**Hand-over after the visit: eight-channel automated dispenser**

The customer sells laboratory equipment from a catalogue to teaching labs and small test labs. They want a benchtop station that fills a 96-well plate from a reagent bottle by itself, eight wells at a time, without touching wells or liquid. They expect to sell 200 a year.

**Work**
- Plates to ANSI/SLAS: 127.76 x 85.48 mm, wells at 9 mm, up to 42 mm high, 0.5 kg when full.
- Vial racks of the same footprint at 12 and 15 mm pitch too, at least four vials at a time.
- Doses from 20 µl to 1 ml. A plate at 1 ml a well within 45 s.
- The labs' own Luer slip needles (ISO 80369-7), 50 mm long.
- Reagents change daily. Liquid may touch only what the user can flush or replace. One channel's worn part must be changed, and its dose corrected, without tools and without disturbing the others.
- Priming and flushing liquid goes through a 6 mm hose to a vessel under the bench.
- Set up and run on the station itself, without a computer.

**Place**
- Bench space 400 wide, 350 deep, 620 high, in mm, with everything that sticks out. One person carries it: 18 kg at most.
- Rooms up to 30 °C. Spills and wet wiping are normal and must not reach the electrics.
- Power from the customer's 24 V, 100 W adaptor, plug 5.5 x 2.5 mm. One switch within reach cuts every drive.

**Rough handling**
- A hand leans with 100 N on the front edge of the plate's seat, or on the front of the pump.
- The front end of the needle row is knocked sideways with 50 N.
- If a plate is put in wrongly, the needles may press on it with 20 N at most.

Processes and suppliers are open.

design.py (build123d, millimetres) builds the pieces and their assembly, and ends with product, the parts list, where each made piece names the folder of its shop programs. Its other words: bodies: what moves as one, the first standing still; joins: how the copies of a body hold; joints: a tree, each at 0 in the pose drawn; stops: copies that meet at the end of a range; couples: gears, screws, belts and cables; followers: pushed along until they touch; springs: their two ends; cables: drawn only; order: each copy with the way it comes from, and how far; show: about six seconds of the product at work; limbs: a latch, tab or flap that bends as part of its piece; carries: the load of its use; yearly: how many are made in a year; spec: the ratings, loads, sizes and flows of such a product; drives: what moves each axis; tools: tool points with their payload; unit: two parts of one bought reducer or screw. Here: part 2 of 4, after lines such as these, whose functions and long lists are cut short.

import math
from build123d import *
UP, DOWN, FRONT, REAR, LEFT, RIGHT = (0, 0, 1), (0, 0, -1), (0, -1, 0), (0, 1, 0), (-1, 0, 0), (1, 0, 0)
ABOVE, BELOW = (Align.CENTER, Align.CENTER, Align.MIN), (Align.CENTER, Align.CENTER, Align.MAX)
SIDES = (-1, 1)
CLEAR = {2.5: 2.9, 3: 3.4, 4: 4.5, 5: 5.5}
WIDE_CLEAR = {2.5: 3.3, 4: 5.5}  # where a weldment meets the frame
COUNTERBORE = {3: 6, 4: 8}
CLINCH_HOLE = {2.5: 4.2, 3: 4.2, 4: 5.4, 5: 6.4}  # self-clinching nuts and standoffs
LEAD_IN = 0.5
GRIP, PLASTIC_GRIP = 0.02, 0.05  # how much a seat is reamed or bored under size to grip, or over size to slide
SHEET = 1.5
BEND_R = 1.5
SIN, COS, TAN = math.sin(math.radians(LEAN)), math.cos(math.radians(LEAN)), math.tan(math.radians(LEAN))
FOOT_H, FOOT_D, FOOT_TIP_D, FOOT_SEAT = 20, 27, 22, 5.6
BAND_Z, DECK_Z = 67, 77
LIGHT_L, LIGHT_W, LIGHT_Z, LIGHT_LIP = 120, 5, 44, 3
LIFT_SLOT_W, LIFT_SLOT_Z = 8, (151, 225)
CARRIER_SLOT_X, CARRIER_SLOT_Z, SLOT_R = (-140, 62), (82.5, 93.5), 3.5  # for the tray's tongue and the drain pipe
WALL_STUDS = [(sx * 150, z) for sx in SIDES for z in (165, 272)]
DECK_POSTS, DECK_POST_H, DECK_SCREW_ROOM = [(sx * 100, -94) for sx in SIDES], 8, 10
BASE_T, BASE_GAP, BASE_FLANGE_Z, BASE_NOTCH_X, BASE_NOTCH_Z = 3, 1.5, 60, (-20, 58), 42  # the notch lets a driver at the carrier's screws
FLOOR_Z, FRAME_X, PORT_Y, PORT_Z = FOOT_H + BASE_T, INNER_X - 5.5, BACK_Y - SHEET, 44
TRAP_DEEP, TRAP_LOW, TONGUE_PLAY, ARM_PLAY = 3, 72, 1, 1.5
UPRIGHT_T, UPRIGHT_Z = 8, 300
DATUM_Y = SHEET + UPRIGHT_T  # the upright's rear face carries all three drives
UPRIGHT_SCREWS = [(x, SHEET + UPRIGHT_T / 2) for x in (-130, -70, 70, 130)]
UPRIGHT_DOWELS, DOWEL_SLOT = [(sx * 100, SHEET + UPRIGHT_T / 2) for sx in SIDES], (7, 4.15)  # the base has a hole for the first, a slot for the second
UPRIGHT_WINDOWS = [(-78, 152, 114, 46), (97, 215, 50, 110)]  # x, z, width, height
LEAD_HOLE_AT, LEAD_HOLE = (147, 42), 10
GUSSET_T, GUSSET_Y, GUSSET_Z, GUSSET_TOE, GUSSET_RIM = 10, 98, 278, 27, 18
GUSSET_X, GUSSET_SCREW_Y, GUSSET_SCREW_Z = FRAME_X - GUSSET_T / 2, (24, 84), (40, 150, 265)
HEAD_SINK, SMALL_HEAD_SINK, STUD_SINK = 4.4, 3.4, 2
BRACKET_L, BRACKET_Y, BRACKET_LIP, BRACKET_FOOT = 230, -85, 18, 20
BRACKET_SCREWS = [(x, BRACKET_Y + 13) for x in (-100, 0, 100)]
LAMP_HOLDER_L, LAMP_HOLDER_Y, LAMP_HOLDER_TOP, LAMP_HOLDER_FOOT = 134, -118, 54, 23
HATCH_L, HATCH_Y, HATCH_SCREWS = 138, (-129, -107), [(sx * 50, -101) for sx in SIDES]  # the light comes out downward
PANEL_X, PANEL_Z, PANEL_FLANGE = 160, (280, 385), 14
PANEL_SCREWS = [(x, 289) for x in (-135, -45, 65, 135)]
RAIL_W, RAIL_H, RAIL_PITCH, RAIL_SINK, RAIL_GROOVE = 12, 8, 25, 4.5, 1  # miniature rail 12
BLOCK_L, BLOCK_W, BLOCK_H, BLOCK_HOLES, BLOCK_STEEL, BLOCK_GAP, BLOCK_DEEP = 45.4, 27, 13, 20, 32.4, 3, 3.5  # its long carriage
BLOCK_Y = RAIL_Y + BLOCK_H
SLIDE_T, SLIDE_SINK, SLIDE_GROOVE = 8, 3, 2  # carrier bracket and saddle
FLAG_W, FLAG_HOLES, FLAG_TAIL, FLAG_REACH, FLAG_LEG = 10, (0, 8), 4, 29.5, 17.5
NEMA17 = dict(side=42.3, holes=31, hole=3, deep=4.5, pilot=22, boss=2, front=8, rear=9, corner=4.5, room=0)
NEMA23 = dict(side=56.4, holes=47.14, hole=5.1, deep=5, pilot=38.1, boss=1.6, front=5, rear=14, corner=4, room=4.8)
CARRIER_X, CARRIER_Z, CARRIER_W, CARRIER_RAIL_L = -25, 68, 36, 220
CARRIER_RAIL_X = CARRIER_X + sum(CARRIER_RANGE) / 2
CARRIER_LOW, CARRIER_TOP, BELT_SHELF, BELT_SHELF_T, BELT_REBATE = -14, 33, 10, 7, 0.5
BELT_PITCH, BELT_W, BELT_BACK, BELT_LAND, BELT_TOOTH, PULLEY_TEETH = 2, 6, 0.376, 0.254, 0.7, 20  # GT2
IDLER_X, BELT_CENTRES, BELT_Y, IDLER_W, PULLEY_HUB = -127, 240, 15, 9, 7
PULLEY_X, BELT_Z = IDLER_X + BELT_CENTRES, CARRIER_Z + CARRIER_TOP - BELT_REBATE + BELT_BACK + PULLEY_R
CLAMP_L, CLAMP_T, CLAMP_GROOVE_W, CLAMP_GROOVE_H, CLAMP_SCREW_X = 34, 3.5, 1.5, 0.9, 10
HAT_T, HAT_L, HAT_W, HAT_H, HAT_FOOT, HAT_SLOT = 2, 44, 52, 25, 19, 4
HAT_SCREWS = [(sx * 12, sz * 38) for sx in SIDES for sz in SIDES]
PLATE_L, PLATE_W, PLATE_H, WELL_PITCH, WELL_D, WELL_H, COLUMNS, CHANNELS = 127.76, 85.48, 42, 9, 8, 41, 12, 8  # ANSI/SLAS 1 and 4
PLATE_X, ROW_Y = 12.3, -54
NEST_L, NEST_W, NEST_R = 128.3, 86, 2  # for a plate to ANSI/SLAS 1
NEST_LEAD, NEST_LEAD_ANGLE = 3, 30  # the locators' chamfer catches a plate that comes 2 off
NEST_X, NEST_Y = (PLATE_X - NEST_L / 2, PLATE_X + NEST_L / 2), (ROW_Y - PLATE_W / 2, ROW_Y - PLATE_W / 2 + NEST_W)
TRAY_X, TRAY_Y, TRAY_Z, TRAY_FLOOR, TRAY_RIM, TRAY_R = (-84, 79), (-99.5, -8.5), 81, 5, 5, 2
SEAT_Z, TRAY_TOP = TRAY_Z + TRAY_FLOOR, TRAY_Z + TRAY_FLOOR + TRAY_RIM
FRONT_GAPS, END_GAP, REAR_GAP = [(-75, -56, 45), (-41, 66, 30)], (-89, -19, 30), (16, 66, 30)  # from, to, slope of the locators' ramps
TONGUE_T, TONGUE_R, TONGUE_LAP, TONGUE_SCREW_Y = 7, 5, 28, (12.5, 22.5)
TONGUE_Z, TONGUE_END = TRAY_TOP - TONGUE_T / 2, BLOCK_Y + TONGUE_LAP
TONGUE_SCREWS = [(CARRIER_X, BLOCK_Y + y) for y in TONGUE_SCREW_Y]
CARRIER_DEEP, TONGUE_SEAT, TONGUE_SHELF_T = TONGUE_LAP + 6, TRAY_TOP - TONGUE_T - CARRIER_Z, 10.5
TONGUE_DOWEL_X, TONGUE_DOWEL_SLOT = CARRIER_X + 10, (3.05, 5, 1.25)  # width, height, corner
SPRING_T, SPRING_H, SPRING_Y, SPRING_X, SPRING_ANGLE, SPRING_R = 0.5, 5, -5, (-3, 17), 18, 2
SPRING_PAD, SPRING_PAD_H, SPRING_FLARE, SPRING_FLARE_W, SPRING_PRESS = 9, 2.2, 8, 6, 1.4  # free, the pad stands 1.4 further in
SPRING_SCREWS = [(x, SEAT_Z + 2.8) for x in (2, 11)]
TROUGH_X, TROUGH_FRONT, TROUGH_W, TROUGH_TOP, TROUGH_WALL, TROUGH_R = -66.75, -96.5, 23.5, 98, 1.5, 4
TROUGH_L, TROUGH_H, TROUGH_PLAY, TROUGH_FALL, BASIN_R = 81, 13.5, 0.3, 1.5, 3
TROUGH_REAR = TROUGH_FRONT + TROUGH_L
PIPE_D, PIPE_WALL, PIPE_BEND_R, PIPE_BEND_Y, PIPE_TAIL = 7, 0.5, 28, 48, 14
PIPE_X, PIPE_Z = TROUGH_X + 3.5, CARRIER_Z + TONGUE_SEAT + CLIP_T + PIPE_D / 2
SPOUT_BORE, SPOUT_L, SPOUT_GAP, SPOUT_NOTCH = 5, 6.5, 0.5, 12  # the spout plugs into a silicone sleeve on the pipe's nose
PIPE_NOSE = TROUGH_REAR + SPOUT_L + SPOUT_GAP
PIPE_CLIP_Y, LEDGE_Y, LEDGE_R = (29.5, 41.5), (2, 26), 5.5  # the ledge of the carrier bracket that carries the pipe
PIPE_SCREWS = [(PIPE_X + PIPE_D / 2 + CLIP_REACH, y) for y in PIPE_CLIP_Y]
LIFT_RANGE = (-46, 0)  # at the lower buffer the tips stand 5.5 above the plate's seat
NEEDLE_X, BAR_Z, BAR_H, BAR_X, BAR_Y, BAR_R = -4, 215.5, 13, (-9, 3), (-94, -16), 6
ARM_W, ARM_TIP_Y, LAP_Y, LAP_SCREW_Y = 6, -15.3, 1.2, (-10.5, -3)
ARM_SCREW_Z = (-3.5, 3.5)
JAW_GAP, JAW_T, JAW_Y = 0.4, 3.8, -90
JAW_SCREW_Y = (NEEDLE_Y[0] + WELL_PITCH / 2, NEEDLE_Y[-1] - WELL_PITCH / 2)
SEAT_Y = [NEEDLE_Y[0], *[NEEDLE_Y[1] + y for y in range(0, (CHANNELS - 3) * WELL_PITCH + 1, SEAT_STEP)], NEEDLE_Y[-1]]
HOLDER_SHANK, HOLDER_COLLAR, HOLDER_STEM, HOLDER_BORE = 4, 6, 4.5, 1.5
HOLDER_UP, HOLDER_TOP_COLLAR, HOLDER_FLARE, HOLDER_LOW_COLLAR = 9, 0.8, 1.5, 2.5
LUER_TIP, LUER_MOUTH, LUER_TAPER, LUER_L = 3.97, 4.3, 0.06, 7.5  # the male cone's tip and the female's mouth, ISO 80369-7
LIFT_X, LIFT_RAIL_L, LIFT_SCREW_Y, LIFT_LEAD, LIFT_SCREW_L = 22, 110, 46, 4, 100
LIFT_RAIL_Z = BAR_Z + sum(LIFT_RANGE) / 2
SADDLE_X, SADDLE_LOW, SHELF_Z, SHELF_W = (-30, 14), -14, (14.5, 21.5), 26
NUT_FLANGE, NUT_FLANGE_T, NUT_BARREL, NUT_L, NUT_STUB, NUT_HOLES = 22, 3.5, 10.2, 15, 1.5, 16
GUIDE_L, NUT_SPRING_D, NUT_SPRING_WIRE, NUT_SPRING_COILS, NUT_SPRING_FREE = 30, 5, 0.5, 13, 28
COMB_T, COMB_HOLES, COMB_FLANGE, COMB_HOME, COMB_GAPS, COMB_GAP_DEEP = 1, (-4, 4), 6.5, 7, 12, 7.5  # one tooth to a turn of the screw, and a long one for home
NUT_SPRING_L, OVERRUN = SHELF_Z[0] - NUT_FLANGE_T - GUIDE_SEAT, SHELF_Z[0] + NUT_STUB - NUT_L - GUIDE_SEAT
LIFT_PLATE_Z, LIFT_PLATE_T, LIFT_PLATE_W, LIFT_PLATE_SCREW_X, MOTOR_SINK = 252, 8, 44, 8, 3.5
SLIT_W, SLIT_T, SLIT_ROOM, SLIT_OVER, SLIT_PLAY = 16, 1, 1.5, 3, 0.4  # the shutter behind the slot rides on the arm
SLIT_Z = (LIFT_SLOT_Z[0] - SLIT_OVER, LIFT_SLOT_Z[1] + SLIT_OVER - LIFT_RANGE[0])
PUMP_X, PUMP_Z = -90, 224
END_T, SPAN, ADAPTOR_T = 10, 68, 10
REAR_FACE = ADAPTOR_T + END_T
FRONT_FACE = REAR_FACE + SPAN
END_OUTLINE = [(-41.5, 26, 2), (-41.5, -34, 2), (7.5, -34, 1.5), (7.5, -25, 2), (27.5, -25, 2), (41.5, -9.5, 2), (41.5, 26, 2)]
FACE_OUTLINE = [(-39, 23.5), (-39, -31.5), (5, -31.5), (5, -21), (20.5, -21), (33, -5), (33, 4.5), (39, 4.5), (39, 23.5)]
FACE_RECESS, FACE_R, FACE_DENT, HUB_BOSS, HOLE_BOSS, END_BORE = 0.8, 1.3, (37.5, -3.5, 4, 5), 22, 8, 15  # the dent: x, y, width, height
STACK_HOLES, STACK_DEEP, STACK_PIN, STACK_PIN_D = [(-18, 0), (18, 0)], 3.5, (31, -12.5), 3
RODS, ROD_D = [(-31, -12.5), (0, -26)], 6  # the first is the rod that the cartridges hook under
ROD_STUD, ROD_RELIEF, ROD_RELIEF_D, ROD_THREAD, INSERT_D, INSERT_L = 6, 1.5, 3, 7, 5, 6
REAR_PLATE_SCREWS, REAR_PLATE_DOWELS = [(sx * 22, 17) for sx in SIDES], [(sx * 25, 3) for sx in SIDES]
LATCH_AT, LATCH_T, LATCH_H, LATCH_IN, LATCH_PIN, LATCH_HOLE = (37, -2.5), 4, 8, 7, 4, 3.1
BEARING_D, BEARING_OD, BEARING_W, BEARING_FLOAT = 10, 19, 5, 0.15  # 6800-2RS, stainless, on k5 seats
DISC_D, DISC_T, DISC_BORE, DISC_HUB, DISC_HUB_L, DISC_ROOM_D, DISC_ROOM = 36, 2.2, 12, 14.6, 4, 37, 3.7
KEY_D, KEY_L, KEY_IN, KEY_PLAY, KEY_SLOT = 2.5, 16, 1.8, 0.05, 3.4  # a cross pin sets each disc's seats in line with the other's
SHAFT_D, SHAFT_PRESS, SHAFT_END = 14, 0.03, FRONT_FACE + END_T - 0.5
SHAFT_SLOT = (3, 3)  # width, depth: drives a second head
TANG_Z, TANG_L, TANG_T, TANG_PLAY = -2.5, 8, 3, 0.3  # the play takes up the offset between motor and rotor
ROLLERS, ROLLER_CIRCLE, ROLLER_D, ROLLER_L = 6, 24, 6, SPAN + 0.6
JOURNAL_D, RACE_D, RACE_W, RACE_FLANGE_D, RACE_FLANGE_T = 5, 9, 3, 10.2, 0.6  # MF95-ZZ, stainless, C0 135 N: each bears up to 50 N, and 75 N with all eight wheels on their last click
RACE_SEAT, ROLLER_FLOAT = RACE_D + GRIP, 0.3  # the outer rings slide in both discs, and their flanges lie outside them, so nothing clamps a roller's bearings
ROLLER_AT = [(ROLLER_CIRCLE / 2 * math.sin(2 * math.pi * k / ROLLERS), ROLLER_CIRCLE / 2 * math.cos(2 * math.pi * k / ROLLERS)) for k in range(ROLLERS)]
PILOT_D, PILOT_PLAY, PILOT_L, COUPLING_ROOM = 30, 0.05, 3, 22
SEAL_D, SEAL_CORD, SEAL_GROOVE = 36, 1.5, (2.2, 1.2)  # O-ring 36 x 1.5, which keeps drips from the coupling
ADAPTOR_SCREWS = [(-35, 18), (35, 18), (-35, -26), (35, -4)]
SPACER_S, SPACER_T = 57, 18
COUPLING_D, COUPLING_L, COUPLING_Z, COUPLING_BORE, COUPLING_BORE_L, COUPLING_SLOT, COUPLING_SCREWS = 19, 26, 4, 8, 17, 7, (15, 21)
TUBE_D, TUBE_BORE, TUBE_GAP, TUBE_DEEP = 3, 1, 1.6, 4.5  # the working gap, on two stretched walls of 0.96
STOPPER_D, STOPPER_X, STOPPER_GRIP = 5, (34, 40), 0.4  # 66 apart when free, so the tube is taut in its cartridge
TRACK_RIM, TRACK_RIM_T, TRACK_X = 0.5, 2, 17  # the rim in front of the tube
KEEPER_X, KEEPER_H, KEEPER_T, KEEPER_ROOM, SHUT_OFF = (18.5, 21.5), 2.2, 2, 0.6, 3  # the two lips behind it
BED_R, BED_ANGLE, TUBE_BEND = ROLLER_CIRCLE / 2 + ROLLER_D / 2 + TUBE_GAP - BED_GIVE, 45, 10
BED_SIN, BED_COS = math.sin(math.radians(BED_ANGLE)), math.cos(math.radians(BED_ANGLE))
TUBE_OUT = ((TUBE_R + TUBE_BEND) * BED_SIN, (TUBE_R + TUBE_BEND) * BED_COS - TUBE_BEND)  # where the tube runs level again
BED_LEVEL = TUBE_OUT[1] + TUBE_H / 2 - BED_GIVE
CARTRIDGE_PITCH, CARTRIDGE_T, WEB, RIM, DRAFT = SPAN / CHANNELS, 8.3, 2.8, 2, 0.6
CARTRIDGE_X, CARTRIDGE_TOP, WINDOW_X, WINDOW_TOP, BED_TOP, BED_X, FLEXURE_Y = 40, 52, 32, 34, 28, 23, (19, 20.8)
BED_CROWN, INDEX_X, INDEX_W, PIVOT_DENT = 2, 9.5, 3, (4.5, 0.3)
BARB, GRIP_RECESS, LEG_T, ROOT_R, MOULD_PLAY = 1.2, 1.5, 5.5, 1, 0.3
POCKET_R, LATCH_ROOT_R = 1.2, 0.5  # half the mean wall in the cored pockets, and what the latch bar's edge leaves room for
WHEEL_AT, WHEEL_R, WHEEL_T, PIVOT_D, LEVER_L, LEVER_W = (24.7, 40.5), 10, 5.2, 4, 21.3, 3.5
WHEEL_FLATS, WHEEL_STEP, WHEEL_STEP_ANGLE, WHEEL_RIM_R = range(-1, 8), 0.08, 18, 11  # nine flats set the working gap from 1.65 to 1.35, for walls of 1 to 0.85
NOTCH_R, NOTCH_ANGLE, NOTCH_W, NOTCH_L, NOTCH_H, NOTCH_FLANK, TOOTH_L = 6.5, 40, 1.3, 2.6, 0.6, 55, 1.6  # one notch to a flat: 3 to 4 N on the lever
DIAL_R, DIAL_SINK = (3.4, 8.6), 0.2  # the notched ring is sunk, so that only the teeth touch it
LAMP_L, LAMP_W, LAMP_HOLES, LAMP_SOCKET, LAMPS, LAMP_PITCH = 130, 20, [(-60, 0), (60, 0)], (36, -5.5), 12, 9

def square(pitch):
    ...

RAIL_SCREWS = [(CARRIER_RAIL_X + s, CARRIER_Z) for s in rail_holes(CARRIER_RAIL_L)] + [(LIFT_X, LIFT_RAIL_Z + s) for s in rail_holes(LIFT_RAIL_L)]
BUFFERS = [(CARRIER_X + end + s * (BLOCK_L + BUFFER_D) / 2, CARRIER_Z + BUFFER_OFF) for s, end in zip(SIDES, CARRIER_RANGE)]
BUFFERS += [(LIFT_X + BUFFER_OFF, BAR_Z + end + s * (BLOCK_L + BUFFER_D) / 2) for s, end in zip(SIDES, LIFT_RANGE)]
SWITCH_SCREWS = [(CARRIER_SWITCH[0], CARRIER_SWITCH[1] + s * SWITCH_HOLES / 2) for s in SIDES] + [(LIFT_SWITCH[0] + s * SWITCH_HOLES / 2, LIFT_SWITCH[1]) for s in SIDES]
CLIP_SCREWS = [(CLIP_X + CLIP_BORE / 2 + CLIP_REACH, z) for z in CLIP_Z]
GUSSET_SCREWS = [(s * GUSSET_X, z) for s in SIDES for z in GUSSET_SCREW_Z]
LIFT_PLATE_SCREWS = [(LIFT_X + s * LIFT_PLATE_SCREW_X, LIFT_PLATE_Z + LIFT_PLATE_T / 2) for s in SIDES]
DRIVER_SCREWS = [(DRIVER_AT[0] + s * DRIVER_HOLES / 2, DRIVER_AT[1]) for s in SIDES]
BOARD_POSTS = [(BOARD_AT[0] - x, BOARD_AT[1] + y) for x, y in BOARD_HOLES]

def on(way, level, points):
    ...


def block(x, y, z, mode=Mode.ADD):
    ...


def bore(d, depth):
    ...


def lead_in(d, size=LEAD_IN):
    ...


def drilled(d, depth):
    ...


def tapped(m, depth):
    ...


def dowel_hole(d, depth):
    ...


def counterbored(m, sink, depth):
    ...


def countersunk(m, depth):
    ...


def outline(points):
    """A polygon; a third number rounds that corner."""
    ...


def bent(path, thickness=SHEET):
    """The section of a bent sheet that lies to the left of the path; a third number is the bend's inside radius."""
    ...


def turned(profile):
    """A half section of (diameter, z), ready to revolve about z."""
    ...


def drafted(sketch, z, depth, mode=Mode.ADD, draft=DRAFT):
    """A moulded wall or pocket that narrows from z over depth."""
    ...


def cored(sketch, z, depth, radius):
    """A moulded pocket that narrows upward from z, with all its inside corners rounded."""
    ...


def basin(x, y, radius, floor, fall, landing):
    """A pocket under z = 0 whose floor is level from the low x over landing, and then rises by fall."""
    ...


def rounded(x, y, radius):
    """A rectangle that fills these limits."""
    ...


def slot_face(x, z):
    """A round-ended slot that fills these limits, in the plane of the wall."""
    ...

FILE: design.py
def make_upright():
    rear, front = Plane.XZ.offset(-DATUM_Y), Plane.XZ.offset(-SHEET)
    with BuildPart() as upright:
        block((-FRAME_X, FRAME_X), (SHEET, DATUM_Y), (FLOOR_Z, UPRIGHT_Z))
        with BuildSketch(rear):  # the rails bear against the side of their grooves
            with Locations((CARRIER_RAIL_X, CARRIER_Z)):
                RectangleRounded(CARRIER_RAIL_L + 8, RAIL_W + 0.1, 3.5)
            with Locations((LIFT_X, LIFT_RAIL_Z)):
                RectangleRounded(RAIL_W + 0.1, LIFT_RAIL_L + 8, 3.5)
        extrude(amount=RAIL_GROOVE, mode=Mode.SUBTRACT)
        shutter = SLIT_W / 2 + 0.5
        for x, z in (((-shutter, shutter), (SLIT_Z[0] + LIFT_RANGE[0] - 1, SLIT_Z[1] + 1)), ((-LIFT_SLOT_W / 2, LIFT_SLOT_W / 2), (TONGUE_Z, SLIT_Z[0]))):  # the shutter's pocket and its drain
            extrude(front * rounded(x, z, SLOT_R), amount=-SLIT_ROOM, mode=Mode.SUBTRACT)
        trap = rounded(CARRIER_SLOT_X, (TRAP_LOW, CARRIER_SLOT_Z[1] + TRAP_DEEP), SLOT_R)  # what passes the wall's slots runs down here, in front of the rails and out through the base
        extrude(front * trap, amount=-TRAP_DEEP, mode=Mode.SUBTRACT)
        with BuildSketch(rear):
            for x, z, wide, high in UPRIGHT_WINDOWS:
                with Locations((x, z)):
                    RectangleRounded(wide, high, 8)
        extrude(amount=UPRIGHT_T, mode=Mode.SUBTRACT)
        extrude(slot_face((-ARM_W / 2 - ARM_PLAY, ARM_W / 2 + ARM_PLAY), (LIFT_SLOT_Z[0], LIFT_SLOT_Z[1] + ARM_PLAY)), amount=-DATUM_Y, mode=Mode.SUBTRACT)
        extrude(rear * rounded(CARRIER_SLOT_X, (TRAY_TOP - TONGUE_T - TONGUE_PLAY, PIPE_Z + PIPE_D / 2 + TONGUE_PLAY), SLOT_R), amount=UPRIGHT_T, mode=Mode.SUBTRACT)
        through = (
            (3, RAIL_SCREWS + BUFFERS + SWITCH_SCREWS),
            (4, PANEL_SCREWS + CLIP_SCREWS + [(PULLEY_X + x, BELT_Z + z) for x, z in HAT_SCREWS]),
            (5, [(IDLER_X, BELT_Z)] + [(PUMP_X + x, PUMP_Z + z) for x, z in square(NEMA23["holes"])]),
            (CLEAR[4], [(PUMP_X + x, PUMP_Z + z) for x, z in ADAPTOR_SCREWS]),
            (WIDE_CLEAR[4], WALL_STUDS),
        )
        for d, points in through:
            with on(REAR, DATUM_Y, points):
                bore(d, UPRIGHT_T)
        for d, point in ((PILOT_D, (PUMP_X, PUMP_Z)), (LEAD_HOLE, LEAD_HOLE_AT)):
            with on(REAR, DATUM_Y, [point]):
                bore(d, UPRIGHT_T)
                lead_in(d)
            with on(FRONT, SHEET, [point]):
                lead_in(d)
        with on(FRONT, SHEET, GUSSET_SCREWS + LIFT_PLATE_SCREWS):
            counterbored(4, HEAD_SINK, UPRIGHT_T)
        with on(FRONT, SHEET, WALL_STUDS):
            bore(COUNTERBORE[4], STUD_SINK)
        with on(DOWN, FLOOR_Z, UPRIGHT_SCREWS):
            tapped(4, 11)
        with on(DOWN, FLOOR_Z, UPRIGHT_DOWELS):
            dowel_hole(4 - GRIP, 10 - BASE_T)
    return upright.part


def make_gusset():
    top, toe = DATUM_Y + GUSSET_RIM + 4, FLOOR_Z + GUSSET_TOE
    with BuildPart() as gusset:
        with BuildSketch(Plane.YZ):
            add(outline([(DATUM_Y, FLOOR_Z), (GUSSET_Y, FLOOR_Z), (GUSSET_Y, toe, 8), (top, GUSSET_Z, 8), (DATUM_Y, GUSSET_Z)]))
            add(outline([(DATUM_Y + GUSSET_RIM, toe + 4, 7), (GUSSET_Y - GUSSET_RIM + 3, toe + 4, 7), (DATUM_Y + GUSSET_RIM, GUSSET_Z - 35, 7)]), mode=Mode.SUBTRACT)
        extrude(amount=GUSSET_T / 2, both=True)
        with on(DOWN, FLOOR_Z, [(0, y) for y in GUSSET_SCREW_Y]):
            tapped(4, 11)
        with on(FRONT, DATUM_Y, [(0, z) for z in GUSSET_SCREW_Z]):
            tapped(4, 10)
    return gusset.part


def make_deck_bracket():  # carries the deck's front
    top = DECK_Z - SHEET - DECK_POST_H
    with BuildPart() as bracket:
        path = [(BRACKET_Y + BRACKET_FOOT, FLOOR_Z + SHEET), (BRACKET_Y + SHEET, FLOOR_Z + SHEET, BEND_R), (BRACKET_Y + SHEET, top, BEND_R), (BRACKET_Y - BRACKET_LIP, top)]
        extrude(Plane.YZ * bent(path), amount=BRACKET_L / 2, both=True)
        with on(UP, FLOOR_Z + SHEET, BRACKET_SCREWS):
            bore(CLEAR[3], SHEET)
        with on(UP, top, DECK_POSTS):
            bore(WIDE_CLEAR[4], SHEET)
    return bracket.part


def make_light_holder():  # stands up through the base's hatch
    with BuildPart() as holder:
        path = [(LAMP_HOLDER_Y, LAMP_HOLDER_TOP), (LAMP_HOLDER_Y, FOOT_H - SHEET, BEND_R), (LAMP_HOLDER_Y + LAMP_HOLDER_FOOT, FOOT_H - SHEET)]
        extrude(Plane.YZ * bent(path), amount=LAMP_HOLDER_L / 2, both=True)
        with on(UP, FOOT_H, HATCH_SCREWS):
            bore(CLEAR[3], SHEET)
        with on(FRONT, LAMP_HOLDER_Y, [(x, LIGHT_Z + z) for x, z in LAMP_HOLES]):
            bore(CLINCH_HOLE[3], SHEET)
        with BuildSketch(Plane.XZ.offset(-LAMP_HOLDER_Y)):
            with Locations((LAMP_SOCKET[0], LIGHT_Z + LAMP_SOCKET[1])):
                RectangleRounded(18, 11, 2)
        extrude(amount=-SHEET, mode=Mode.SUBTRACT)
    return holder.part


def make_electronics_panel():
    with BuildPart() as panel:
        path = [(-PANEL_X, DATUM_Y + PANEL_FLANGE), (-PANEL_X, DATUM_Y, BEND_R), (PANEL_X, DATUM_Y, BEND_R), (PANEL_X, DATUM_Y + PANEL_FLANGE)]
        extrude(Pos(0, 0, PANEL_Z[0]) * bent(path), amount=PANEL_Z[1] - PANEL_Z[0])
        for d, points in ((CLEAR[4], PANEL_SCREWS), (CLINCH_HOLE[4], DRIVER_SCREWS), (CLINCH_HOLE[3], BOARD_POSTS)):
            with on(FRONT, DATUM_Y, points):
                bore(d, SHEET)
    return panel.part


# ---------------------------------------------------------------- plate carrier


def make_carrier_bracket():  # a C that opens to the front: its lower jaw is the tongue's shelf, its upper one carries the belt; its origin is the middle of the carriage's face
    x, shelf, roof, ledge = (-CARRIER_W / 2, CARRIER_W / 2), TONGUE_SEAT - TONGUE_SHELF_T, CARRIER_TOP - BELT_SHELF_T, PIPE_X - CARRIER_X
    with BuildPart() as bracket:
        with BuildSketch(Plane.YZ):
            add(outline([(0, CARRIER_LOW), (SLIDE_T, CARRIER_LOW), (SLIDE_T, shelf), (CARRIER_DEEP, shelf), (CARRIER_DEEP, CARRIER_TOP), (-BELT_SHELF, CARRIER_TOP), (-BELT_SHELF, roof),
                         (TONGUE_LAP, roof), (TONGUE_LAP, TONGUE_SEAT), (0, TONGUE_SEAT)]))
        extrude(amount=CARRIER_W / 2, both=True)
        block((ledge, x[0]), LEDGE_Y, (shelf, TONGUE_SEAT))
        root = outline([(ledge, shelf), (x[0], shelf, LEDGE_R), (x[0], CARRIER_LOW), (0, CARRIER_LOW), (0, TONGUE_SEAT), (ledge, TONGUE_SEAT)])
        extrude(Plane.XZ.offset(-LEDGE_Y[0]) * root, amount=SLIDE_T - LEDGE_Y[0], dir=REAR)
        block(x, (-BELT_SHELF, BELT_Y + BELT_W / 2 + 0.5 - BLOCK_Y), (CARRIER_TOP - BELT_REBATE, CARRIER_TOP), Mode.SUBTRACT)
        with on(REAR, CARRIER_DEEP, square(BLOCK_HOLES)):
            counterbored(3, CARRIER_DEEP - SLIDE_T + SLIDE_SINK, CARRIER_DEEP)
        with on(REAR, SLIDE_T, [(0, -z) for z in FLAG_HOLES]):
            bore(3, SLIDE_T)
        with BuildSketch(Plane.XZ.offset(-CARRIER_DEEP)):  # the tray's dowel sets it sideways, and leaves its height to the shelf
            with Locations((TONGUE_DOWEL_X - CARRIER_X, TONGUE_Z - CARRIER_Z)):
                RectangleRounded(*TONGUE_DOWEL_SLOT)
        extrude(amount=CARRIER_DEEP - TONGUE_LAP, mode=Mode.SUBTRACT)
        for d, points in ((3, [(s * CLAMP_SCREW_X, SLIDE_T / 2) for s in SIDES]), (COUNTERBORE[4], [(0, y) for y in TONGUE_SCREW_Y])):
            with on(UP, CARRIER_TOP, points):
                bore(d, BELT_SHELF_T)
        with on(UP, TONGUE_SEAT, [(x - CARRIER_X, y - BLOCK_Y) for x, y in TONGUE_SCREWS + PIPE_SCREWS]):
            bore(4, TONGUE_SHELF_T)
    return bracket.part


def make_belt_clamp():  # its ridges take eight GT2 teeth of each end of the belt
    with BuildPart() as clamp:
        block((-CLAMP_L / 2, CLAMP_L / 2), (-BELT_SHELF, SLIDE_T), (0, CLAMP_T))
        with GridLocations(BELT_PITCH, 1, CLAMP_L // BELT_PITCH + 1, 1):
            Box(CLAMP_GROOVE_W, 2 * BELT_SHELF, CLAMP_GROOVE_H, align=ABOVE, mode=Mode.SUBTRACT)
        with on(UP, CLAMP_T, [(s * CLAMP_SCREW_X, SLIDE_T / 2) for s in SIDES]):
            bore(CLEAR[3], CLAMP_T)
    return clamp.part


def make_motor_bracket():  # its slots tension the belt
    half, out = HAT_W / 2, HAT_W / 2 + HAT_FOOT
    with BuildPart() as hat:
        path = [(out, HAT_T), (half, HAT_T, HAT_T), (half, HAT_H, HAT_T), (-half, HAT_H, HAT_T), (-half, HAT_T, HAT_T), (-out, HAT_T)]
        extrude(Plane.YZ * bent(path, HAT_T), amount=HAT_L / 2, both=True)
        with Locations((0, 0, HAT_H)):
            bore(NEMA17["pilot"] + 0.2, HAT_T)
        with on(UP, HAT_H, square(NEMA17["holes"])):
            bore(CLEAR[3], HAT_T)
        with BuildSketch():
            with Locations(*HAT_SCREWS):
                SlotCenterToCenter(HAT_SLOT, CLEAR[4])
        extrude(amount=HAT_T, mode=Mode.SUBTRACT)
    return hat.part


def make_flag():
    tip = FLAG_REACH + SHEET / 2
    with BuildPart() as flag:
        extrude(Plane.XZ * bent([(tip, SHEET - FLAG_LEG), (tip, SHEET, BEND_R), (-FLAG_TAIL, SHEET)]), amount=FLAG_W / 2, both=True)
        with on(UP, SHEET, [(x, 0) for x in FLAG_HOLES]):
            bore(CLEAR[3], SHEET)
    return flag.part


def rim_gap(start, end, slope):
    """The section of a gap between two locators, with its ramps."""
    run = TRAY_RIM / math.tan(math.radians(slope))
    return outline([(start, TRAY_TOP), (start + run, SEAT_Z), (end - run, SEAT_Z), (end, TRAY_TOP)])


def make_tray():
    tongue, bay, notch = [(x - wide / 2, x + wide / 2) for x, wide in ((CARRIER_X, CARRIER_W), (TROUGH_X, TROUGH_W + 2 * TROUGH_PLAY), (PIPE_X, SPOUT_NOTCH))]
    boss = REAR_GAP[0] - 1
    with BuildPart() as tray:
        plan = [(TRAY_X[0], TRAY_Y[0], TRAY_R), (TRAY_X[1], TRAY_Y[0], TRAY_R), (TRAY_X[1], TRAY_Y[1], TRAY_R), (boss + 5, TRAY_Y[1], 3), (boss, SPRING_Y), (tongue[1], SPRING_Y, 2.5),
                (tongue[1], TONGUE_END), (tongue[0], TONGUE_END), (tongue[0], TRAY_Y[1], TONGUE_R), (TRAY_X[0], TRAY_Y[1], TRAY_R)]
        extrude(Pos(0, 0, TRAY_Z) * outline(plan), amount=TRAY_FLOOR + TRAY_RIM)
        block((tongue[0] - TONGUE_R, tongue[1] + TONGUE_R), (SPRING_Y, TONGUE_END), (TRAY_Z, TRAY_TOP - TONGUE_T), Mode.SUBTRACT)
        extrude(Pos(0, 0, SEAT_Z) * rounded(NEST_X, NEST_Y, NEST_R), amount=TRAY_RIM, mode=Mode.SUBTRACT)
        extrude(Pos(0, 0, TRAY_TOP) * rounded(bay, (TROUGH_FRONT - TROUGH_PLAY, TROUGH_REAR + TROUGH_PLAY), NEST_R), amount=TROUGH_TOP - TROUGH_H - TRAY_TOP, mode=Mode.SUBTRACT)
        extrude(Pos(0, 0, TRAY_Z) * rounded(notch, (TROUGH_REAR - NEST_R, 0), NEST_R), amount=TRAY_FLOOR + TRAY_RIM, mode=Mode.SUBTRACT)  # for the trough's spout
        flare = NEST_LEAD * math.tan(math.radians(NEST_LEAD_ANGLE))
        mouth = rounded((NEST_X[0] - flare, NEST_X[1] + flare), (NEST_Y[0] - flare, NEST_Y[1] + flare), NEST_R + flare)
        drafted(mouth, TRAY_TOP, -NEST_LEAD, Mode.SUBTRACT, NEST_LEAD_ANGLE)
        for gap in FRONT_GAPS:
            extrude(Plane.XZ.offset(-TRAY_Y[0]) * rim_gap(*gap), amount=-2 * TRAY_RIM, mode=Mode.SUBTRACT)
        extrude(Plane.XZ.offset(-NEST_Y[1]) * rim_gap(*REAR_GAP), amount=-2 * TRAY_RIM, mode=Mode.SUBTRACT)
        extrude(Plane.YZ * rim_gap(*END_GAP), amount=-TRAY_X[0], both=True, mode=Mode.SUBTRACT)
        with on(UP, TRAY_TOP, TONGUE_SCREWS):
            bore(CLEAR[4], TONGUE_T)
        with on(REAR, TONGUE_END, [(TONGUE_DOWEL_X, TONGUE_Z)]):
            dowel_hole(3 - GRIP, 5)
        with on(REAR, SPRING_Y, SPRING_SCREWS):
            bore(2.5, SPRING_Y - NEST_Y[1])
    return tray.part


def make_plate_spring():  # presses the plate against the front locators with 2 N; a plate that comes down on its flare pushes it back
    root, nose, low = SPRING_Y + SPRING_T, ROW_Y + PLATE_W / 2 + SPRING_T - 0.1, -SPRING_H / 2
    x = SPRING_X[1] + (root - nose) / math.tan(math.radians(SPRING_ANGLE))
    top, end = low + SPRING_PAD_H, x + SPRING_PAD
    with BuildPart() as spring:
        extrude(bent([(end, nose), (x, nose, SPRING_R), (SPRING_X[1], root, SPRING_R), (SPRING_X[0], root)], SPRING_T), amount=SPRING_H / 2, both=True)
        extrude(Plane.XZ * outline([(SPRING_X[1] + 2, -low), (x - 2, top), (end, top), (end, -low)]), amount=-nose + 2 * SPRING_T, dir=FRONT, mode=Mode.SUBTRACT)
        knee = top + 3 * SPRING_T
        flare = bent([(nose, low), (nose, knee, SPRING_R), (nose + SPRING_FLARE * SIN, knee + SPRING_FLARE * COS)], SPRING_T)
        extrude(Plane.YZ.offset(end) * flare, amount=SPRING_FLARE_W, dir=LEFT)
        with on(REAR, root, [(x, 0) for x, _ in SPRING_SCREWS]):
            bore(2.7, SPRING_T)
    return spring.part


TROUGH_BASIN = dict(x=(TROUGH_WALL - TROUGH_L / 2, TROUGH_L / 2 - TROUGH_WALL), y=(TROUGH_WALL - TROUGH_W / 2, TROUGH_W / 2 - TROUGH_WALL), radius=BASIN_R,
                    floor=TROUGH_WALL - TROUGH_H, fall=TROUGH_FALL, landing=2 * SPOUT_BORE)


def make_trough():  # lies along x, with its rim on z = 0; raised at the front and drawn forward, it comes out to be washed
    with BuildPart() as trough:
        with BuildSketch():
            RectangleRounded(TROUGH_L, TROUGH_W, TROUGH_R)
        extrude(amount=-TROUGH_H)
        with BuildSketch():
            RectangleRounded(TROUGH_L + 2 * TROUGH_WALL, TROUGH_W + 2 * TROUGH_WALL, TROUGH_R + TROUGH_WALL)
        extrude(amount=-TROUGH_WALL)
        add(basin(**TROUGH_BASIN), mode=Mode.SUBTRACT)
        with on(LEFT, -TROUGH_L / 2, [(PIPE_X - TROUGH_X, PIPE_Z - TROUGH_TOP)]):
            Cylinder(PIPE_D / 2, SPOUT_L, align=ABOVE)
            Cylinder(SPOUT_BORE / 2, 2 * SPOUT_L, mode=Mode.SUBTRACT)
    return trough.part


def make_drain_pipe():  # its nose lies on the origin; it rides with the carrier through the wall's slot
    straight = PIPE_BEND_Y - PIPE_NOSE
    with BuildPart() as pipe:
        with BuildLine() as path:
            Line((0, 0), (0, straight))
            bend = JernArc((0, straight), (0, 1), PIPE_BEND_R, -90)
            PolarLine(bend @ 1, PIPE_TAIL, 0)
        with BuildSketch(Plane.XZ):
            Circle(PIPE_D / 2)
            Circle(PIPE_D / 2 - PIPE_WALL, mode=Mode.SUBTRACT)
        sweep(path=path.line)
    return pipe.part


# ---------------------------------------------------------------- needle stage


def make_saddle():  # its origin is the middle of the carriage's face
    screw = LIFT_SCREW_Y - BLOCK_Y
    with BuildPart() as saddle:
        block(SADDLE_X, (0, SLIDE_T), (SADDLE_LOW, SHELF_Z[1]))
        block((-SHELF_W / 2, SADDLE_X[1]), (SLIDE_T, screw + SHELF_W / 2), SHELF_Z)
        block((-LIFT_X - ARM_W / 2 - 0.05, -LIFT_X + ARM_W / 2 + 0.05), (0, SLIDE_GROOVE), (SADDLE_LOW, SHELF_Z[1]), Mode.SUBTRACT)
        with on(REAR, SLIDE_T, square(BLOCK_HOLES)):
            counterbored(3, SLIDE_SINK, SLIDE_T)
        for d, points in ((CLEAR[3], [(-LIFT_X, z) for z in ARM_SCREW_Z]), (3, [(x, 0) for x in COMB_HOLES])):
            with on(REAR, SLIDE_T, points):
                bore(d, SLIDE_T)
        fork = NUT_BARREL / 2 + 0.2  # open to the rear, where the lead screw comes in
        block((-fork, fork), (screw - fork, screw + SHELF_W / 2), SHELF_Z, Mode.SUBTRACT)
        with on(UP, SHELF_Z[1], [(s * NUT_HOLES / 2, screw) for s in SIDES]):
            bore(3, SHELF_Z[1] - SHELF_Z[0])
    return saddle.part


def make_lift_comb():  # its teeth stand along -y
    tip, end = FLAG_REACH + COMB_T / 2, COMB_HOME + COMB_GAPS * LIFT_LEAD
    tail, edge = COMB_HOLES[0] - FLAG_TAIL, SHEET - FLAG_LEG
    with BuildPart() as comb:
        extrude(Plane.XZ.offset(end) * bent([(tip, edge), (tip, COMB_T, COMB_T), (tail, COMB_T)], COMB_T), amount=end + FLAG_W / 2, dir=REAR)
        extrude(rounded((2 * tail, tip - COMB_FLANGE), (-2 * end, -FLAG_W / 2), 2), amount=COMB_T, mode=Mode.SUBTRACT)
        with Locations(*[(FLAG_REACH, -COMB_HOME - (k + 0.25) * LIFT_LEAD, edge) for k in range(COMB_GAPS)]):
            Box(2 * COMB_T, LIFT_LEAD / 2, COMB_GAP_DEEP, align=ABOVE, mode=Mode.SUBTRACT)
        with on(UP, COMB_T, [(x, 0) for x in COMB_HOLES]):
            bore(CLEAR[3], COMB_T)
    return comb.part

def make_nut_spring():
    with BuildPart() as spring:
        Cylinder(NUT_SPRING_D / 2, NUT_SPRING_L, align=ABOVE)
        Cylinder(NUT_SPRING_D / 2 - NUT_SPRING_WIRE, NUT_SPRING_L, align=ABOVE, mode=Mode.SUBTRACT)
    return spring.part


def make_lift_motor_plate():  # its origin is on the lead screw
    half, edge = LIFT_PLATE_W / 2, DATUM_Y - LIFT_SCREW_Y
    with BuildPart() as plate:
        extrude(outline([(-half, edge), (half, edge), (half, half, 4), (-half, half, 4)]), amount=LIFT_PLATE_T)
        with Locations((0, 0, LIFT_PLATE_T)):
            bore(NEMA17["pilot"] + 0.1, LIFT_PLATE_T)
            lead_in(NEMA17["pilot"] + 0.1)
        with on(DOWN, 0, square(NEMA17["holes"])):
            counterbored(3, MOTOR_SINK, LIFT_PLATE_T)
        with on(FRONT, edge, [(s * LIFT_PLATE_SCREW_X, LIFT_PLATE_T / 2) for s in SIDES]):
            tapped(4, 10)
    return plate.part


def make_needle_arm():
    z, end = (-BAR_H / 2, BAR_H / 2), BLOCK_Y + SLIDE_GROOVE
    with BuildPart() as arm:
        block((-ARM_W / 2, ARM_W / 2), (ARM_TIP_Y, end), z)
        block((-ARM_W / 2, 0), (ARM_TIP_Y, LAP_Y), z, Mode.SUBTRACT)
        with on(RIGHT, ARM_W / 2, [(y, 0) for y in LAP_SCREW_Y]):
            bore(3, ARM_W / 2)
        with on(REAR, end, [(0, h) for h in ARM_SCREW_Z]):
            tapped(3, 8)
    return arm.part


def needle_seats():
    with BuildSketch() as seats:
        with Locations(*[(NEEDLE_X, y) for y in SEAT_Y]):
            Circle(HOLDER_SHANK / 2)
    extrude(seats.sketch, amount=BAR_H / 2, both=True, mode=Mode.SUBTRACT)


def make_needle_bar():
    jaw = NEEDLE_X + JAW_GAP / 2
    with BuildPart() as bar:
        extrude(outline([(BAR_X[0], BAR_Y[0]), (BAR_X[1], BAR_Y[0], BAR_R), (BAR_X[1], BAR_Y[1]), (0, BAR_Y[1]), (0, LAP_Y), (-ARM_W / 2, LAP_Y),
                         (-ARM_W / 2, BAR_Y[1]), (jaw, BAR_Y[1]), (jaw, JAW_Y), (BAR_X[0], JAW_Y)]), amount=BAR_H / 2, both=True)
        needle_seats()
        with on(LEFT, jaw, [(JAW_SCREW_Y[0], 0)]):
            bore(3, BAR_X[1] - jaw)
        with on(LEFT, jaw, [(JAW_SCREW_Y[1], 0)]):
            tapped(3, 4.5)
        with on(LEFT, -ARM_W / 2, [(y, 0) for y in LAP_SCREW_Y]):
            countersunk(3, ARM_W / 2)
    return bar.part


def make_clamp_strip():
    jaw = NEEDLE_X - JAW_GAP / 2
    with BuildPart() as strip:
        block((jaw - JAW_T, jaw), (JAW_Y + 0.3, BAR_Y[1]), (-BAR_H / 2, BAR_H / 2))
        needle_seats()
        with on(RIGHT, jaw, [(y, 0) for y in JAW_SCREW_Y]):
            bore(3.2, JAW_T)
    return strip.part


HOLDER_NECK = BAR_H / 2 + 0.1
LUER_Z = -BAR_H / 2 - HOLDER_LOW_COLLAR
HOLDER_PROFILE = [  # diameter, z from the middle of the bar, going up
    (LUER_TIP, LUER_Z - LUER_L), (LUER_TIP + LUER_TAPER * LUER_L, LUER_Z), (HOLDER_COLLAR, LUER_Z), (HOLDER_COLLAR, -HOLDER_NECK), (HOLDER_SHANK, -HOLDER_NECK),
    (HOLDER_SHANK, HOLDER_NECK), (HOLDER_COLLAR, HOLDER_NECK), (HOLDER_COLLAR, BAR_H / 2 + HOLDER_TOP_COLLAR), (HOLDER_STEM, BAR_H / 2 + HOLDER_TOP_COLLAR + HOLDER_FLARE), (HOLDER_STEM, BAR_H / 2 + HOLDER_UP),
]


def make_needle_holder():
    low, top = HOLDER_PROFILE[0][1], HOLDER_PROFILE[-1][1]
    with BuildPart() as holder:
        revolve(turned([(HOLDER_BORE, low), *HOLDER_PROFILE, (HOLDER_BORE, top)]), Axis.Z)
    return holder.part


# ---------------------------------------------------------------- pump


def rotor_room():
    """What both end plates have in the face that looks at the rotor, which lies at the current place."""
    bore(DISC_ROOM_D, DISC_ROOM)
    bore(END_BORE, END_T)
    with Locations((0, 0, -DISC_ROOM)):
        bore(BEARING_OD - PLASTIC_GRIP, BEARING_W + BEARING_FLOAT)
        lead_in(BEARING_OD - PLASTIC_GRIP)


def latch_pocket(inward):
    with BuildSketch() as pocket:
        with Locations(LATCH_AT):
            SlotCenterToCenter(LATCH_H, LATCH_T + 0.1, rotation=90)
    extrude(pocket.sketch, amount=inward * (LATCH_IN + 0.3), mode=Mode.SUBTRACT)
    with on(RIGHT, END_OUTLINE[-1][0], [(LATCH_AT[1], inward * LATCH_PIN)]):
        drilled(LATCH_HOLE, 12)


def make_front_plate():
    with BuildPart() as plate:
        extrude(outline(END_OUTLINE), amount=END_T)
        with BuildSketch(Plane.XY.offset(END_T)):
            add(outline([(*p, FACE_R) for p in FACE_OUTLINE]))
            with Locations(FACE_DENT[:2]):
                RectangleRounded(*FACE_DENT[2:], FACE_R)
            Circle(HUB_BOSS / 2, mode=Mode.SUBTRACT)
            with Locations(*STACK_HOLES, RODS[0]):
                Circle(HOLE_BOSS / 2 - 0.5, mode=Mode.SUBTRACT)
        extrude(amount=-FACE_RECESS, mode=Mode.SUBTRACT)
        with on(DOWN, 0, [(0, 0)]):
            rotor_room()
        with on(UP, END_T, STACK_HOLES):
            drilled(4, STACK_DEEP)
        with on(DOWN, 0, RODS[:1]):
            bore(CLEAR[3], END_T)
        with on(DOWN, 0, [STACK_PIN]):
            bore(STACK_PIN_D, END_T)
        with on(DOWN, 0, RODS):
            bore(INSERT_D, INSERT_L + 0.5)  # for M4 heat-set inserts
        latch_pocket(1)
    return plate.part


def make_rear_plate():
    with BuildPart() as plate:
        extrude(outline(END_OUTLINE), amount=-END_T)
        rotor_room()
        with on(DOWN, -END_T, REAR_PLATE_DOWELS):
            dowel_hole(4, 5.5)
        with Locations(*RODS):
            bore(ROD_D + PLASTIC_GRIP, END_T)  # the rods pass through and bear on the adaptor
            lead_in(ROD_D + PLASTIC_GRIP, 0.3)
        with Locations(*REAR_PLATE_SCREWS):
            counterbored(3, SMALL_HEAD_SINK, END_T)
        latch_pocket(-1)
    return plate.part


def pilot(length):
    """A spigot for the upright's bore, standing on the current place."""
    r = (PILOT_D - PILOT_PLAY) / 2
    Cylinder(r, length - LEAD_IN, align=ABOVE)
    with Locations((0, 0, length - LEAD_IN)):
        Cone(r, r - LEAD_IN, LEAD_IN, align=ABOVE)


def make_pump_adaptor():
    with BuildPart() as adaptor:
        extrude(outline(END_OUTLINE), amount=ADAPTOR_T)
        with on(DOWN, 0, [(0, 0)]):
            pilot(SHEET + PILOT_L)
        with BuildSketch():
            Circle(SEAL_D / 2 + SEAL_GROOVE[0])
            Circle(SEAL_D / 2, mode=Mode.SUBTRACT)
        extrude(amount=SEAL_GROOVE[1], mode=Mode.SUBTRACT)
        with Locations((0, 0, ADAPTOR_T)):
            bore(COUPLING_ROOM, 2 * ADAPTOR_T)
        with on(UP, ADAPTOR_T, REAR_PLATE_DOWELS):
            dowel_hole(4 - GRIP, 5)
        with on(DOWN, 0, ADAPTOR_SCREWS):
            bore(4, ADAPTOR_T)
        with on(DOWN, 0, REAR_PLATE_SCREWS):
            bore(3, ADAPTOR_T)
        with on(DOWN, 0, RODS):
            counterbored(3, SMALL_HEAD_SINK, ADAPTOR_T)
    return adaptor.part


def make_motor_spacer():  # takes a NEMA 23 flange
    with BuildPart() as spacer:
        with BuildSketch():
            RectangleRounded(SPACER_S, SPACER_S, 4)
        extrude(amount=-SPACER_T)
        pilot(PILOT_L)
        with on(DOWN, -SPACER_T, [(0, 0)]):
            bore(COUPLING_ROOM, SPACER_T + PILOT_L)
            bore(NEMA23["pilot"] + 0.1, NEMA23["boss"] + 0.4)
            lead_in(NEMA23["pilot"] + 0.1)
        with Locations(*square(NEMA23["holes"])):
            bore(CLEAR[5], SPACER_T)
    return spacer.part


def make_coupling():
    with BuildPart() as coupling:
        Cylinder(COUPLING_D / 2, COUPLING_L, align=BELOW)
        chamfer(coupling.edges().filter_by(GeomType.CIRCLE), LEAD_IN)
        with on(DOWN, -COUPLING_L, [(0, 0)]):
            dowel_hole(COUPLING_BORE, COUPLING_BORE_L - 1)
        Box(COUPLING_D, TANG_T + TANG_PLAY, COUPLING_SLOT, align=BELOW, mode=Mode.SUBTRACT)
        with on(REAR, COUPLING_D / 2, [(0, -z) for z in COUPLING_SCREWS]):
            bore(4, COUPLING_D / 2)
    return coupling.part


MID_SPAN = REAR_FACE + SPAN / 2
RACE_Z = [MID_SPAN + s * (ROLLER_L / 2 + RACE_W - RACE_FLANGE_T) for s in SIDES]  # the flanges' faces that look at the discs
DISC_Z = [z - s * (ROLLER_FLOAT / 2 + DISC_T) for s, z in zip(SIDES, RACE_Z)]  # the discs' faces that look at each other
HUB_Z = [z - s * DISC_HUB_L for s, z in zip(SIDES, DISC_Z)]
KEY_Z = [z + s * KEY_IN for s, z in zip(SIDES, HUB_Z)]
SHOULDER_Z = (REAR_FACE - DISC_ROOM, FRONT_FACE + DISC_ROOM)


def shaft_end(tip, shoulder, disc):
    """Diameter and z along one end of the rotor shaft: bearing seat, disc seat and the shoulder of its body."""
    way, seat = math.copysign(0.3, disc - tip), DISC_BORE + SHAFT_PRESS
    return [(BEARING_D - 0.6, tip), (BEARING_D, tip + way), (BEARING_D, shoulder), (seat - 0.6, shoulder), (seat, shoulder + way), (seat, disc), (SHAFT_D, disc)]


SHAFT_REAR, SHAFT_FRONT = shaft_end(TANG_Z, SHOULDER_Z[0], HUB_Z[0]), shaft_end(SHAFT_END, SHOULDER_Z[1], HUB_Z[1])


def make_rotor_shaft():
    with BuildPart() as shaft:
        revolve(turned([(0, TANG_Z), *SHAFT_REAR, *SHAFT_FRONT[::-1], (0, SHAFT_END)]), Axis.Z)
        with Locations(*[(0, s * (TANG_T + BEARING_D) / 2, TANG_Z) for s in SIDES]):
            Box(BEARING_D, BEARING_D, TANG_L, align=ABOVE, mode=Mode.SUBTRACT)
        with Locations((0, 0, SHAFT_END)):
            Box(BEARING_D, *SHAFT_SLOT, align=BELOW, mode=Mode.SUBTRACT)
        with on(RIGHT, SHAFT_D / 2, [(0, z) for z in KEY_Z]):
            bore(KEY_D - GRIP, SHAFT_D)
    return shaft.part


def make_rotor_disc():
    with BuildPart() as disc:
        Cylinder(DISC_D / 2, DISC_T, align=BELOW)
        Cylinder(DISC_HUB / 2, DISC_HUB_L, align=ABOVE)
        with Locations((0, 0, DISC_HUB_L)):
            bore(DISC_BORE, DISC_HUB_L + DISC_T)
            lead_in(DISC_BORE)
            Box(DISC_HUB, KEY_D + KEY_PLAY, KEY_SLOT, align=BELOW, mode=Mode.SUBTRACT)
        with on(DOWN, -DISC_T, ROLLER_AT):
            bore(RACE_SEAT, DISC_T)
            lead_in(RACE_SEAT, 0.2)
    return disc.part


ROLLER_END = [  # diameter, z from the middle, going in from the tip: the journal, on k5, and the shoulder for the inner ring
    (JOURNAL_D - 0.6, ROLLER_L / 2 + RACE_W), (JOURNAL_D, ROLLER_L / 2 + RACE_W - 0.3), (JOURNAL_D, ROLLER_L / 2), (ROLLER_D, ROLLER_L / 2),
]


def make_roller():
    half = [(0, ROLLER_END[0][1]), *ROLLER_END]
    with BuildPart() as roller:
        revolve(turned([(d, -z) for d, z in half] + half[::-1]), Axis.Z)
    return roller.part


ROD_Z = (ADAPTOR_T, FRONT_FACE)


def make_tie_rod():
    tip = ROD_Z[1] + ROD_STUD
    with BuildPart() as rod:
        revolve(turned([(0, ROD_Z[0]), (ROD_D - 0.6, ROD_Z[0]), (ROD_D, ROD_Z[0] + 0.3), (ROD_D, ROD_Z[1]), (ROD_RELIEF_D, ROD_Z[1]), (ROD_RELIEF_D, ROD_Z[1] + ROD_RELIEF),
                        (4, ROD_Z[1] + ROD_RELIEF), (4, tip - LEAD_IN), (4 - 2 * LEAD_IN, tip), (0, tip)]), Axis.Z)
        with on(DOWN, ROD_Z[0], [(0, 0)]):
            tapped(3, ROD_THREAD)
    return rod.part


def make_latch_bar():
    with BuildPart() as bar:
        Box(LATCH_T, LATCH_H, SPAN + 2 * LATCH_IN)
        with on(RIGHT, LATCH_T / 2, [(0, s * (SPAN / 2 + LATCH_PIN)) for s in SIDES]):
            bore(3, LATCH_T)  # tapped for the two set screws that pin it
    return bar.part


def under_bed(drop=0):
    """The room under the pressure bed: an arch over the rollers that runs out level on both sides."""
    r, end = BED_R - drop, (TUBE_OUT[0], BED_LEVEL - drop)
    crest = (r * BED_SIN, r * BED_COS)
    with BuildSketch() as room:
        with BuildLine():
            TangentArc(end, crest, tangent=(-1, 0))
            ThreePointArc(crest, (0, r), (-crest[0], crest[1]))
            TangentArc((-end[0], end[1]), (-crest[0], crest[1]), tangent=(1, 0))
            Polyline((-end[0], end[1]), (-end[0], 0), (end[0], 0), end)
        make_face()
    return room.sketch


def cartridge_outline():
    """The tube lifts hook and barb against rod and bar, so all the play lies above them."""
    rod_x, rod_y = RODS[0][0], RODS[0][1] + MOULD_PLAY / 2
    hook, back = (ROD_D + MOULD_PLAY) / 2, rod_x + ROD_D / 2 + 2.6
    bar_x, bar_low, bar_top = LATCH_AT[0] - (LATCH_T + MOULD_PLAY) / 2, LATCH_AT[1] - LATCH_H / 2, LATCH_AT[1] + LATCH_H / 2 + MOULD_PLAY
    level, pad, x = BED_LEVEL, WHEEL_AT[1] - WHEEL_R, CARTRIDGE_X
    with BuildSketch() as sketch:
        add(outline([
            (-x, CARTRIDGE_TOP, 10), (-x, rod_y + hook), (rod_x, rod_y + hook), (rod_x, rod_y - hook), (rod_x - 3, rod_y - hook), (rod_x - 3, rod_y - 5.5), (back, rod_y - 5.5, 5), (back, -4), (-WINDOW_X, 2),  # hook
            (-WINDOW_X, FLEXURE_Y[0], ROOT_R), (-BED_X, FLEXURE_Y[0], ROOT_R), (-BED_X, level), (BED_X, level), (BED_X + 5, FLEXURE_Y[1]), (BED_X + 5, BED_TOP), (BED_X + 3.7, pad), (BED_X - 0.3, pad),  # pressure bed
            (BED_X - 2, BED_TOP), (4 - BED_X, BED_TOP), (-BED_X, FLEXURE_Y[1], ROOT_R),
            (-WINDOW_X, FLEXURE_Y[1], ROOT_R), (-WINDOW_X, WINDOW_TOP + 3), (5 - WINDOW_X, WINDOW_TOP + 6.5), (4 - BED_X, WINDOW_TOP + 2), (4 - BED_X, WINDOW_TOP),  # window
            (WINDOW_X, WINDOW_TOP, ROOT_R), (WINDOW_X, bar_top + 3), (WINDOW_X - 1.6, bar_top - 1), (WINDOW_X - 0.5, bar_low - 1.5), (WINDOW_X - 3.5, -21), (WINDOW_X - 1, -21),
            (bar_x + BARB, bar_low - 1.5), (bar_x + BARB, bar_low), (bar_x, bar_low), (bar_x, bar_top),  # latch
            (x + 1, bar_top), (x + 1, 22), (x, 26), (x, CARTRIDGE_TOP, 12),
        ]))
        add(crown(4 - BED_X, BED_X - 2, BED_TOP))
        with Locations((rod_x, rod_y)):
            Circle(hook, mode=Mode.SUBTRACT)
        add(under_bed(), mode=Mode.SUBTRACT)
    return sketch.sketch


def crown(left, right, level):
    with BuildSketch() as segment:
        with BuildLine():
            SagittaArc((left, level), (right, level), BED_CROWN)
            Line((right, level), (left, level))
        make_face()
    return segment.sketch


def front_cores():
    """What is cored from the front, as (sketch, depth, draft): the grip, the dent over the pivot, and the way to each lip behind the tube."""
    x, top, level = 2.5 - CARTRIDGE_X, CARTRIDGE_TOP - 3.5, BED_LEVEL
    grip = outline([(x, FLEXURE_Y[1] + 1.5), (2 - WINDOW_X, FLEXURE_Y[1] + 1.5), (2 - WINDOW_X, BED_TOP + 3), (7, BED_TOP + 3), (7, top, 1), (x, top, 7)])
    with BuildSketch() as dent:
        with Locations(WHEEL_AT):
            Circle(PIVOT_DENT[0] / 2)
    with BuildSketch() as ways:
        with Locations(*[(s * sum(KEEPER_X) / 2, level - KEEPER_H / 2) for s in SIDES]):
            Rectangle(KEEPER_X[1] - KEEPER_X[0] + 2 * KEEPER_ROOM, KEEPER_H + 2 * KEEPER_ROOM)
    return [(grip, GRIP_RECESS, DRAFT), (dent.sketch, PIVOT_DENT[1], SHUT_OFF), (ways.sketch, CARTRIDGE_T - KEEPER_T, SHUT_OFF)]


def make_cartridge():  # frame, pressure bed on its flexure, hook and latch in one moulding
    x, inner, top, tube = CARTRIDGE_X - RIM, WINDOW_X + RIM, CARTRIDGE_TOP - RIM, TUBE_OUT[1]
    seat, way, level, pad = (STOPPER_D - STOPPER_GRIP) / 2, TUBE_D / 2 + 0.15, BED_LEVEL, WHEEL_AT[1] - WHEEL_R
    low, high = tube - seat, tube + seat
    with BuildSketch() as pockets:  # cored from behind
        add(outline([(-x, low - RIM), (-x, RODS[0][1] + 5), (-27.4, RODS[0][1] + 5), (-27.4, -4.8), (-inner, 1.2), (-inner, low - RIM)]))
        add(outline([(RIM - BED_X, 13), (BED_X - 1, 13), (BED_X + 3, FLEXURE_Y[1]), (BED_X + 3, BED_TOP - RIM), (5 - BED_X, BED_TOP - RIM), (RIM - BED_X, FLEXURE_Y[1])]))
        add(crown(5 - BED_X, BED_X - 2, BED_TOP - RIM))
        Circle(BED_R + RIM + 0.2, mode=Mode.SUBTRACT)
        add(outline([(inner, high + RIM), (x + 0.5, high + RIM), (x + 0.5, pad - 1), (inner, pad - 1)]))
    with BuildSketch() as openings:
        add(outline([(12, pad + 1), (x + 4, pad + 1), (x + 4, top + 4), (12, top + 4)]))  # room for the trim wheel
        with Locations(*[(s * (WINDOW_X + 1), tube) for s in SIDES]):  # the tube's way through each leg
            Rectangle(2 * RIM, 2 * way)
    with BuildSketch() as seats:  # they grip the stoppers
        with Locations(*[(s * (STOPPER_X[0] + STOPPER_D), tube) for s in SIDES]):
            Rectangle(2 * STOPPER_D, 2 * seat)
    with BuildSketch() as rim:
        with Locations((0, level - RIM)):
            Rectangle(2 * TRACK_X, BED_R + RIM - level + 1, align=(Align.CENTER, Align.MIN))
        add(under_bed(TRACK_RIM), mode=Mode.SUBTRACT)
    with BuildSketch() as keepers:
        with Locations(*[(s * sum(KEEPER_X) / 2, level) for s in SIDES]):
            Rectangle(KEEPER_X[1] - KEEPER_X[0], 2 * KEEPER_H)
    with BuildSketch() as dial:
        with Locations(WHEEL_AT):
            Circle(NOTCH_R + NOTCH_L / 2 + 0.4)
    with BuildSketch() as notches:
        with Locations(WHEEL_AT):
            with PolarLocations(NOTCH_R, 360 // WHEEL_STEP_ANGLE, start_angle=NOTCH_ANGLE):
                Rectangle(NOTCH_L, NOTCH_W)
    with BuildSketch() as track:
        with Locations(WHEEL_AT):
            Circle(DIAL_R[1])
            Circle(DIAL_R[0], mode=Mode.SUBTRACT)
    beam = outline([(-x, high + RIM), (-inner, high + RIM), (-inner, WINDOW_TOP + 4), (5 - WINDOW_X, WINDOW_TOP + 9), (8 - BED_X, WINDOW_TOP + RIM), (10, WINDOW_TOP + RIM), (10, top), (-x, top, 8)])
    leg = outline([(BED_X + 4, -23), (x, -23), (x, 1), (BED_X + 4, 1)])
    index = outline([(INDEX_X - INDEX_W, CARTRIDGE_TOP + 0.6), (INDEX_X, CARTRIDGE_TOP - 0.6), (INDEX_X + INDEX_W, CARTRIDGE_TOP + 0.6)])
    with BuildPart() as cartridge:
        drafted(cartridge_outline(), 0, -CARTRIDGE_T)
        fillet(cartridge.edges().sort_by_distance((LATCH_AT[0] - LATCH_T / 2, LATCH_AT[1] + LATCH_H / 2, -CARTRIDGE_T / 2))[0], LATCH_ROOT_R)
        cored(pockets.sketch, -CARTRIDGE_T, CARTRIDGE_T - WEB, POCKET_R)
        drafted(openings.sketch, -CARTRIDGE_T, CARTRIDGE_T - WEB, Mode.SUBTRACT)
        drafted(seats.sketch, -CARTRIDGE_T, CARTRIDGE_T - TUBE_DEEP + STOPPER_D / 2, Mode.SUBTRACT)
        cored(beam, -CARTRIDGE_T, CARTRIDGE_T - WEB - 1, POCKET_R)
        drafted(leg, -CARTRIDGE_T, CARTRIDGE_T - LEG_T, Mode.SUBTRACT)
        drafted(index, -CARTRIDGE_T, CARTRIDGE_T - WEB, Mode.SUBTRACT)
        drafted(rim.sketch, 0, -TRACK_RIM_T)
        drafted(keepers.sketch, KEEPER_T - CARTRIDGE_T, -KEEPER_T)
        drafted(dial.sketch, 0, -WEB)  # carries the notches below the window's edge
        for sketch, depth, draft in front_cores():
            drafted(sketch, 0, -depth, Mode.SUBTRACT, draft)
        drafted(notches.sketch, -WEB, NOTCH_H, Mode.SUBTRACT, 90 - NOTCH_FLANK)
        drafted(track.sketch, -WEB, DIAL_SINK, Mode.SUBTRACT, 0)
        with Locations((*WHEEL_AT, -WEB)):
            Cylinder(PIVOT_D / 2, CARTRIDGE_T - WEB, align=BELOW)
    return cartridge.part
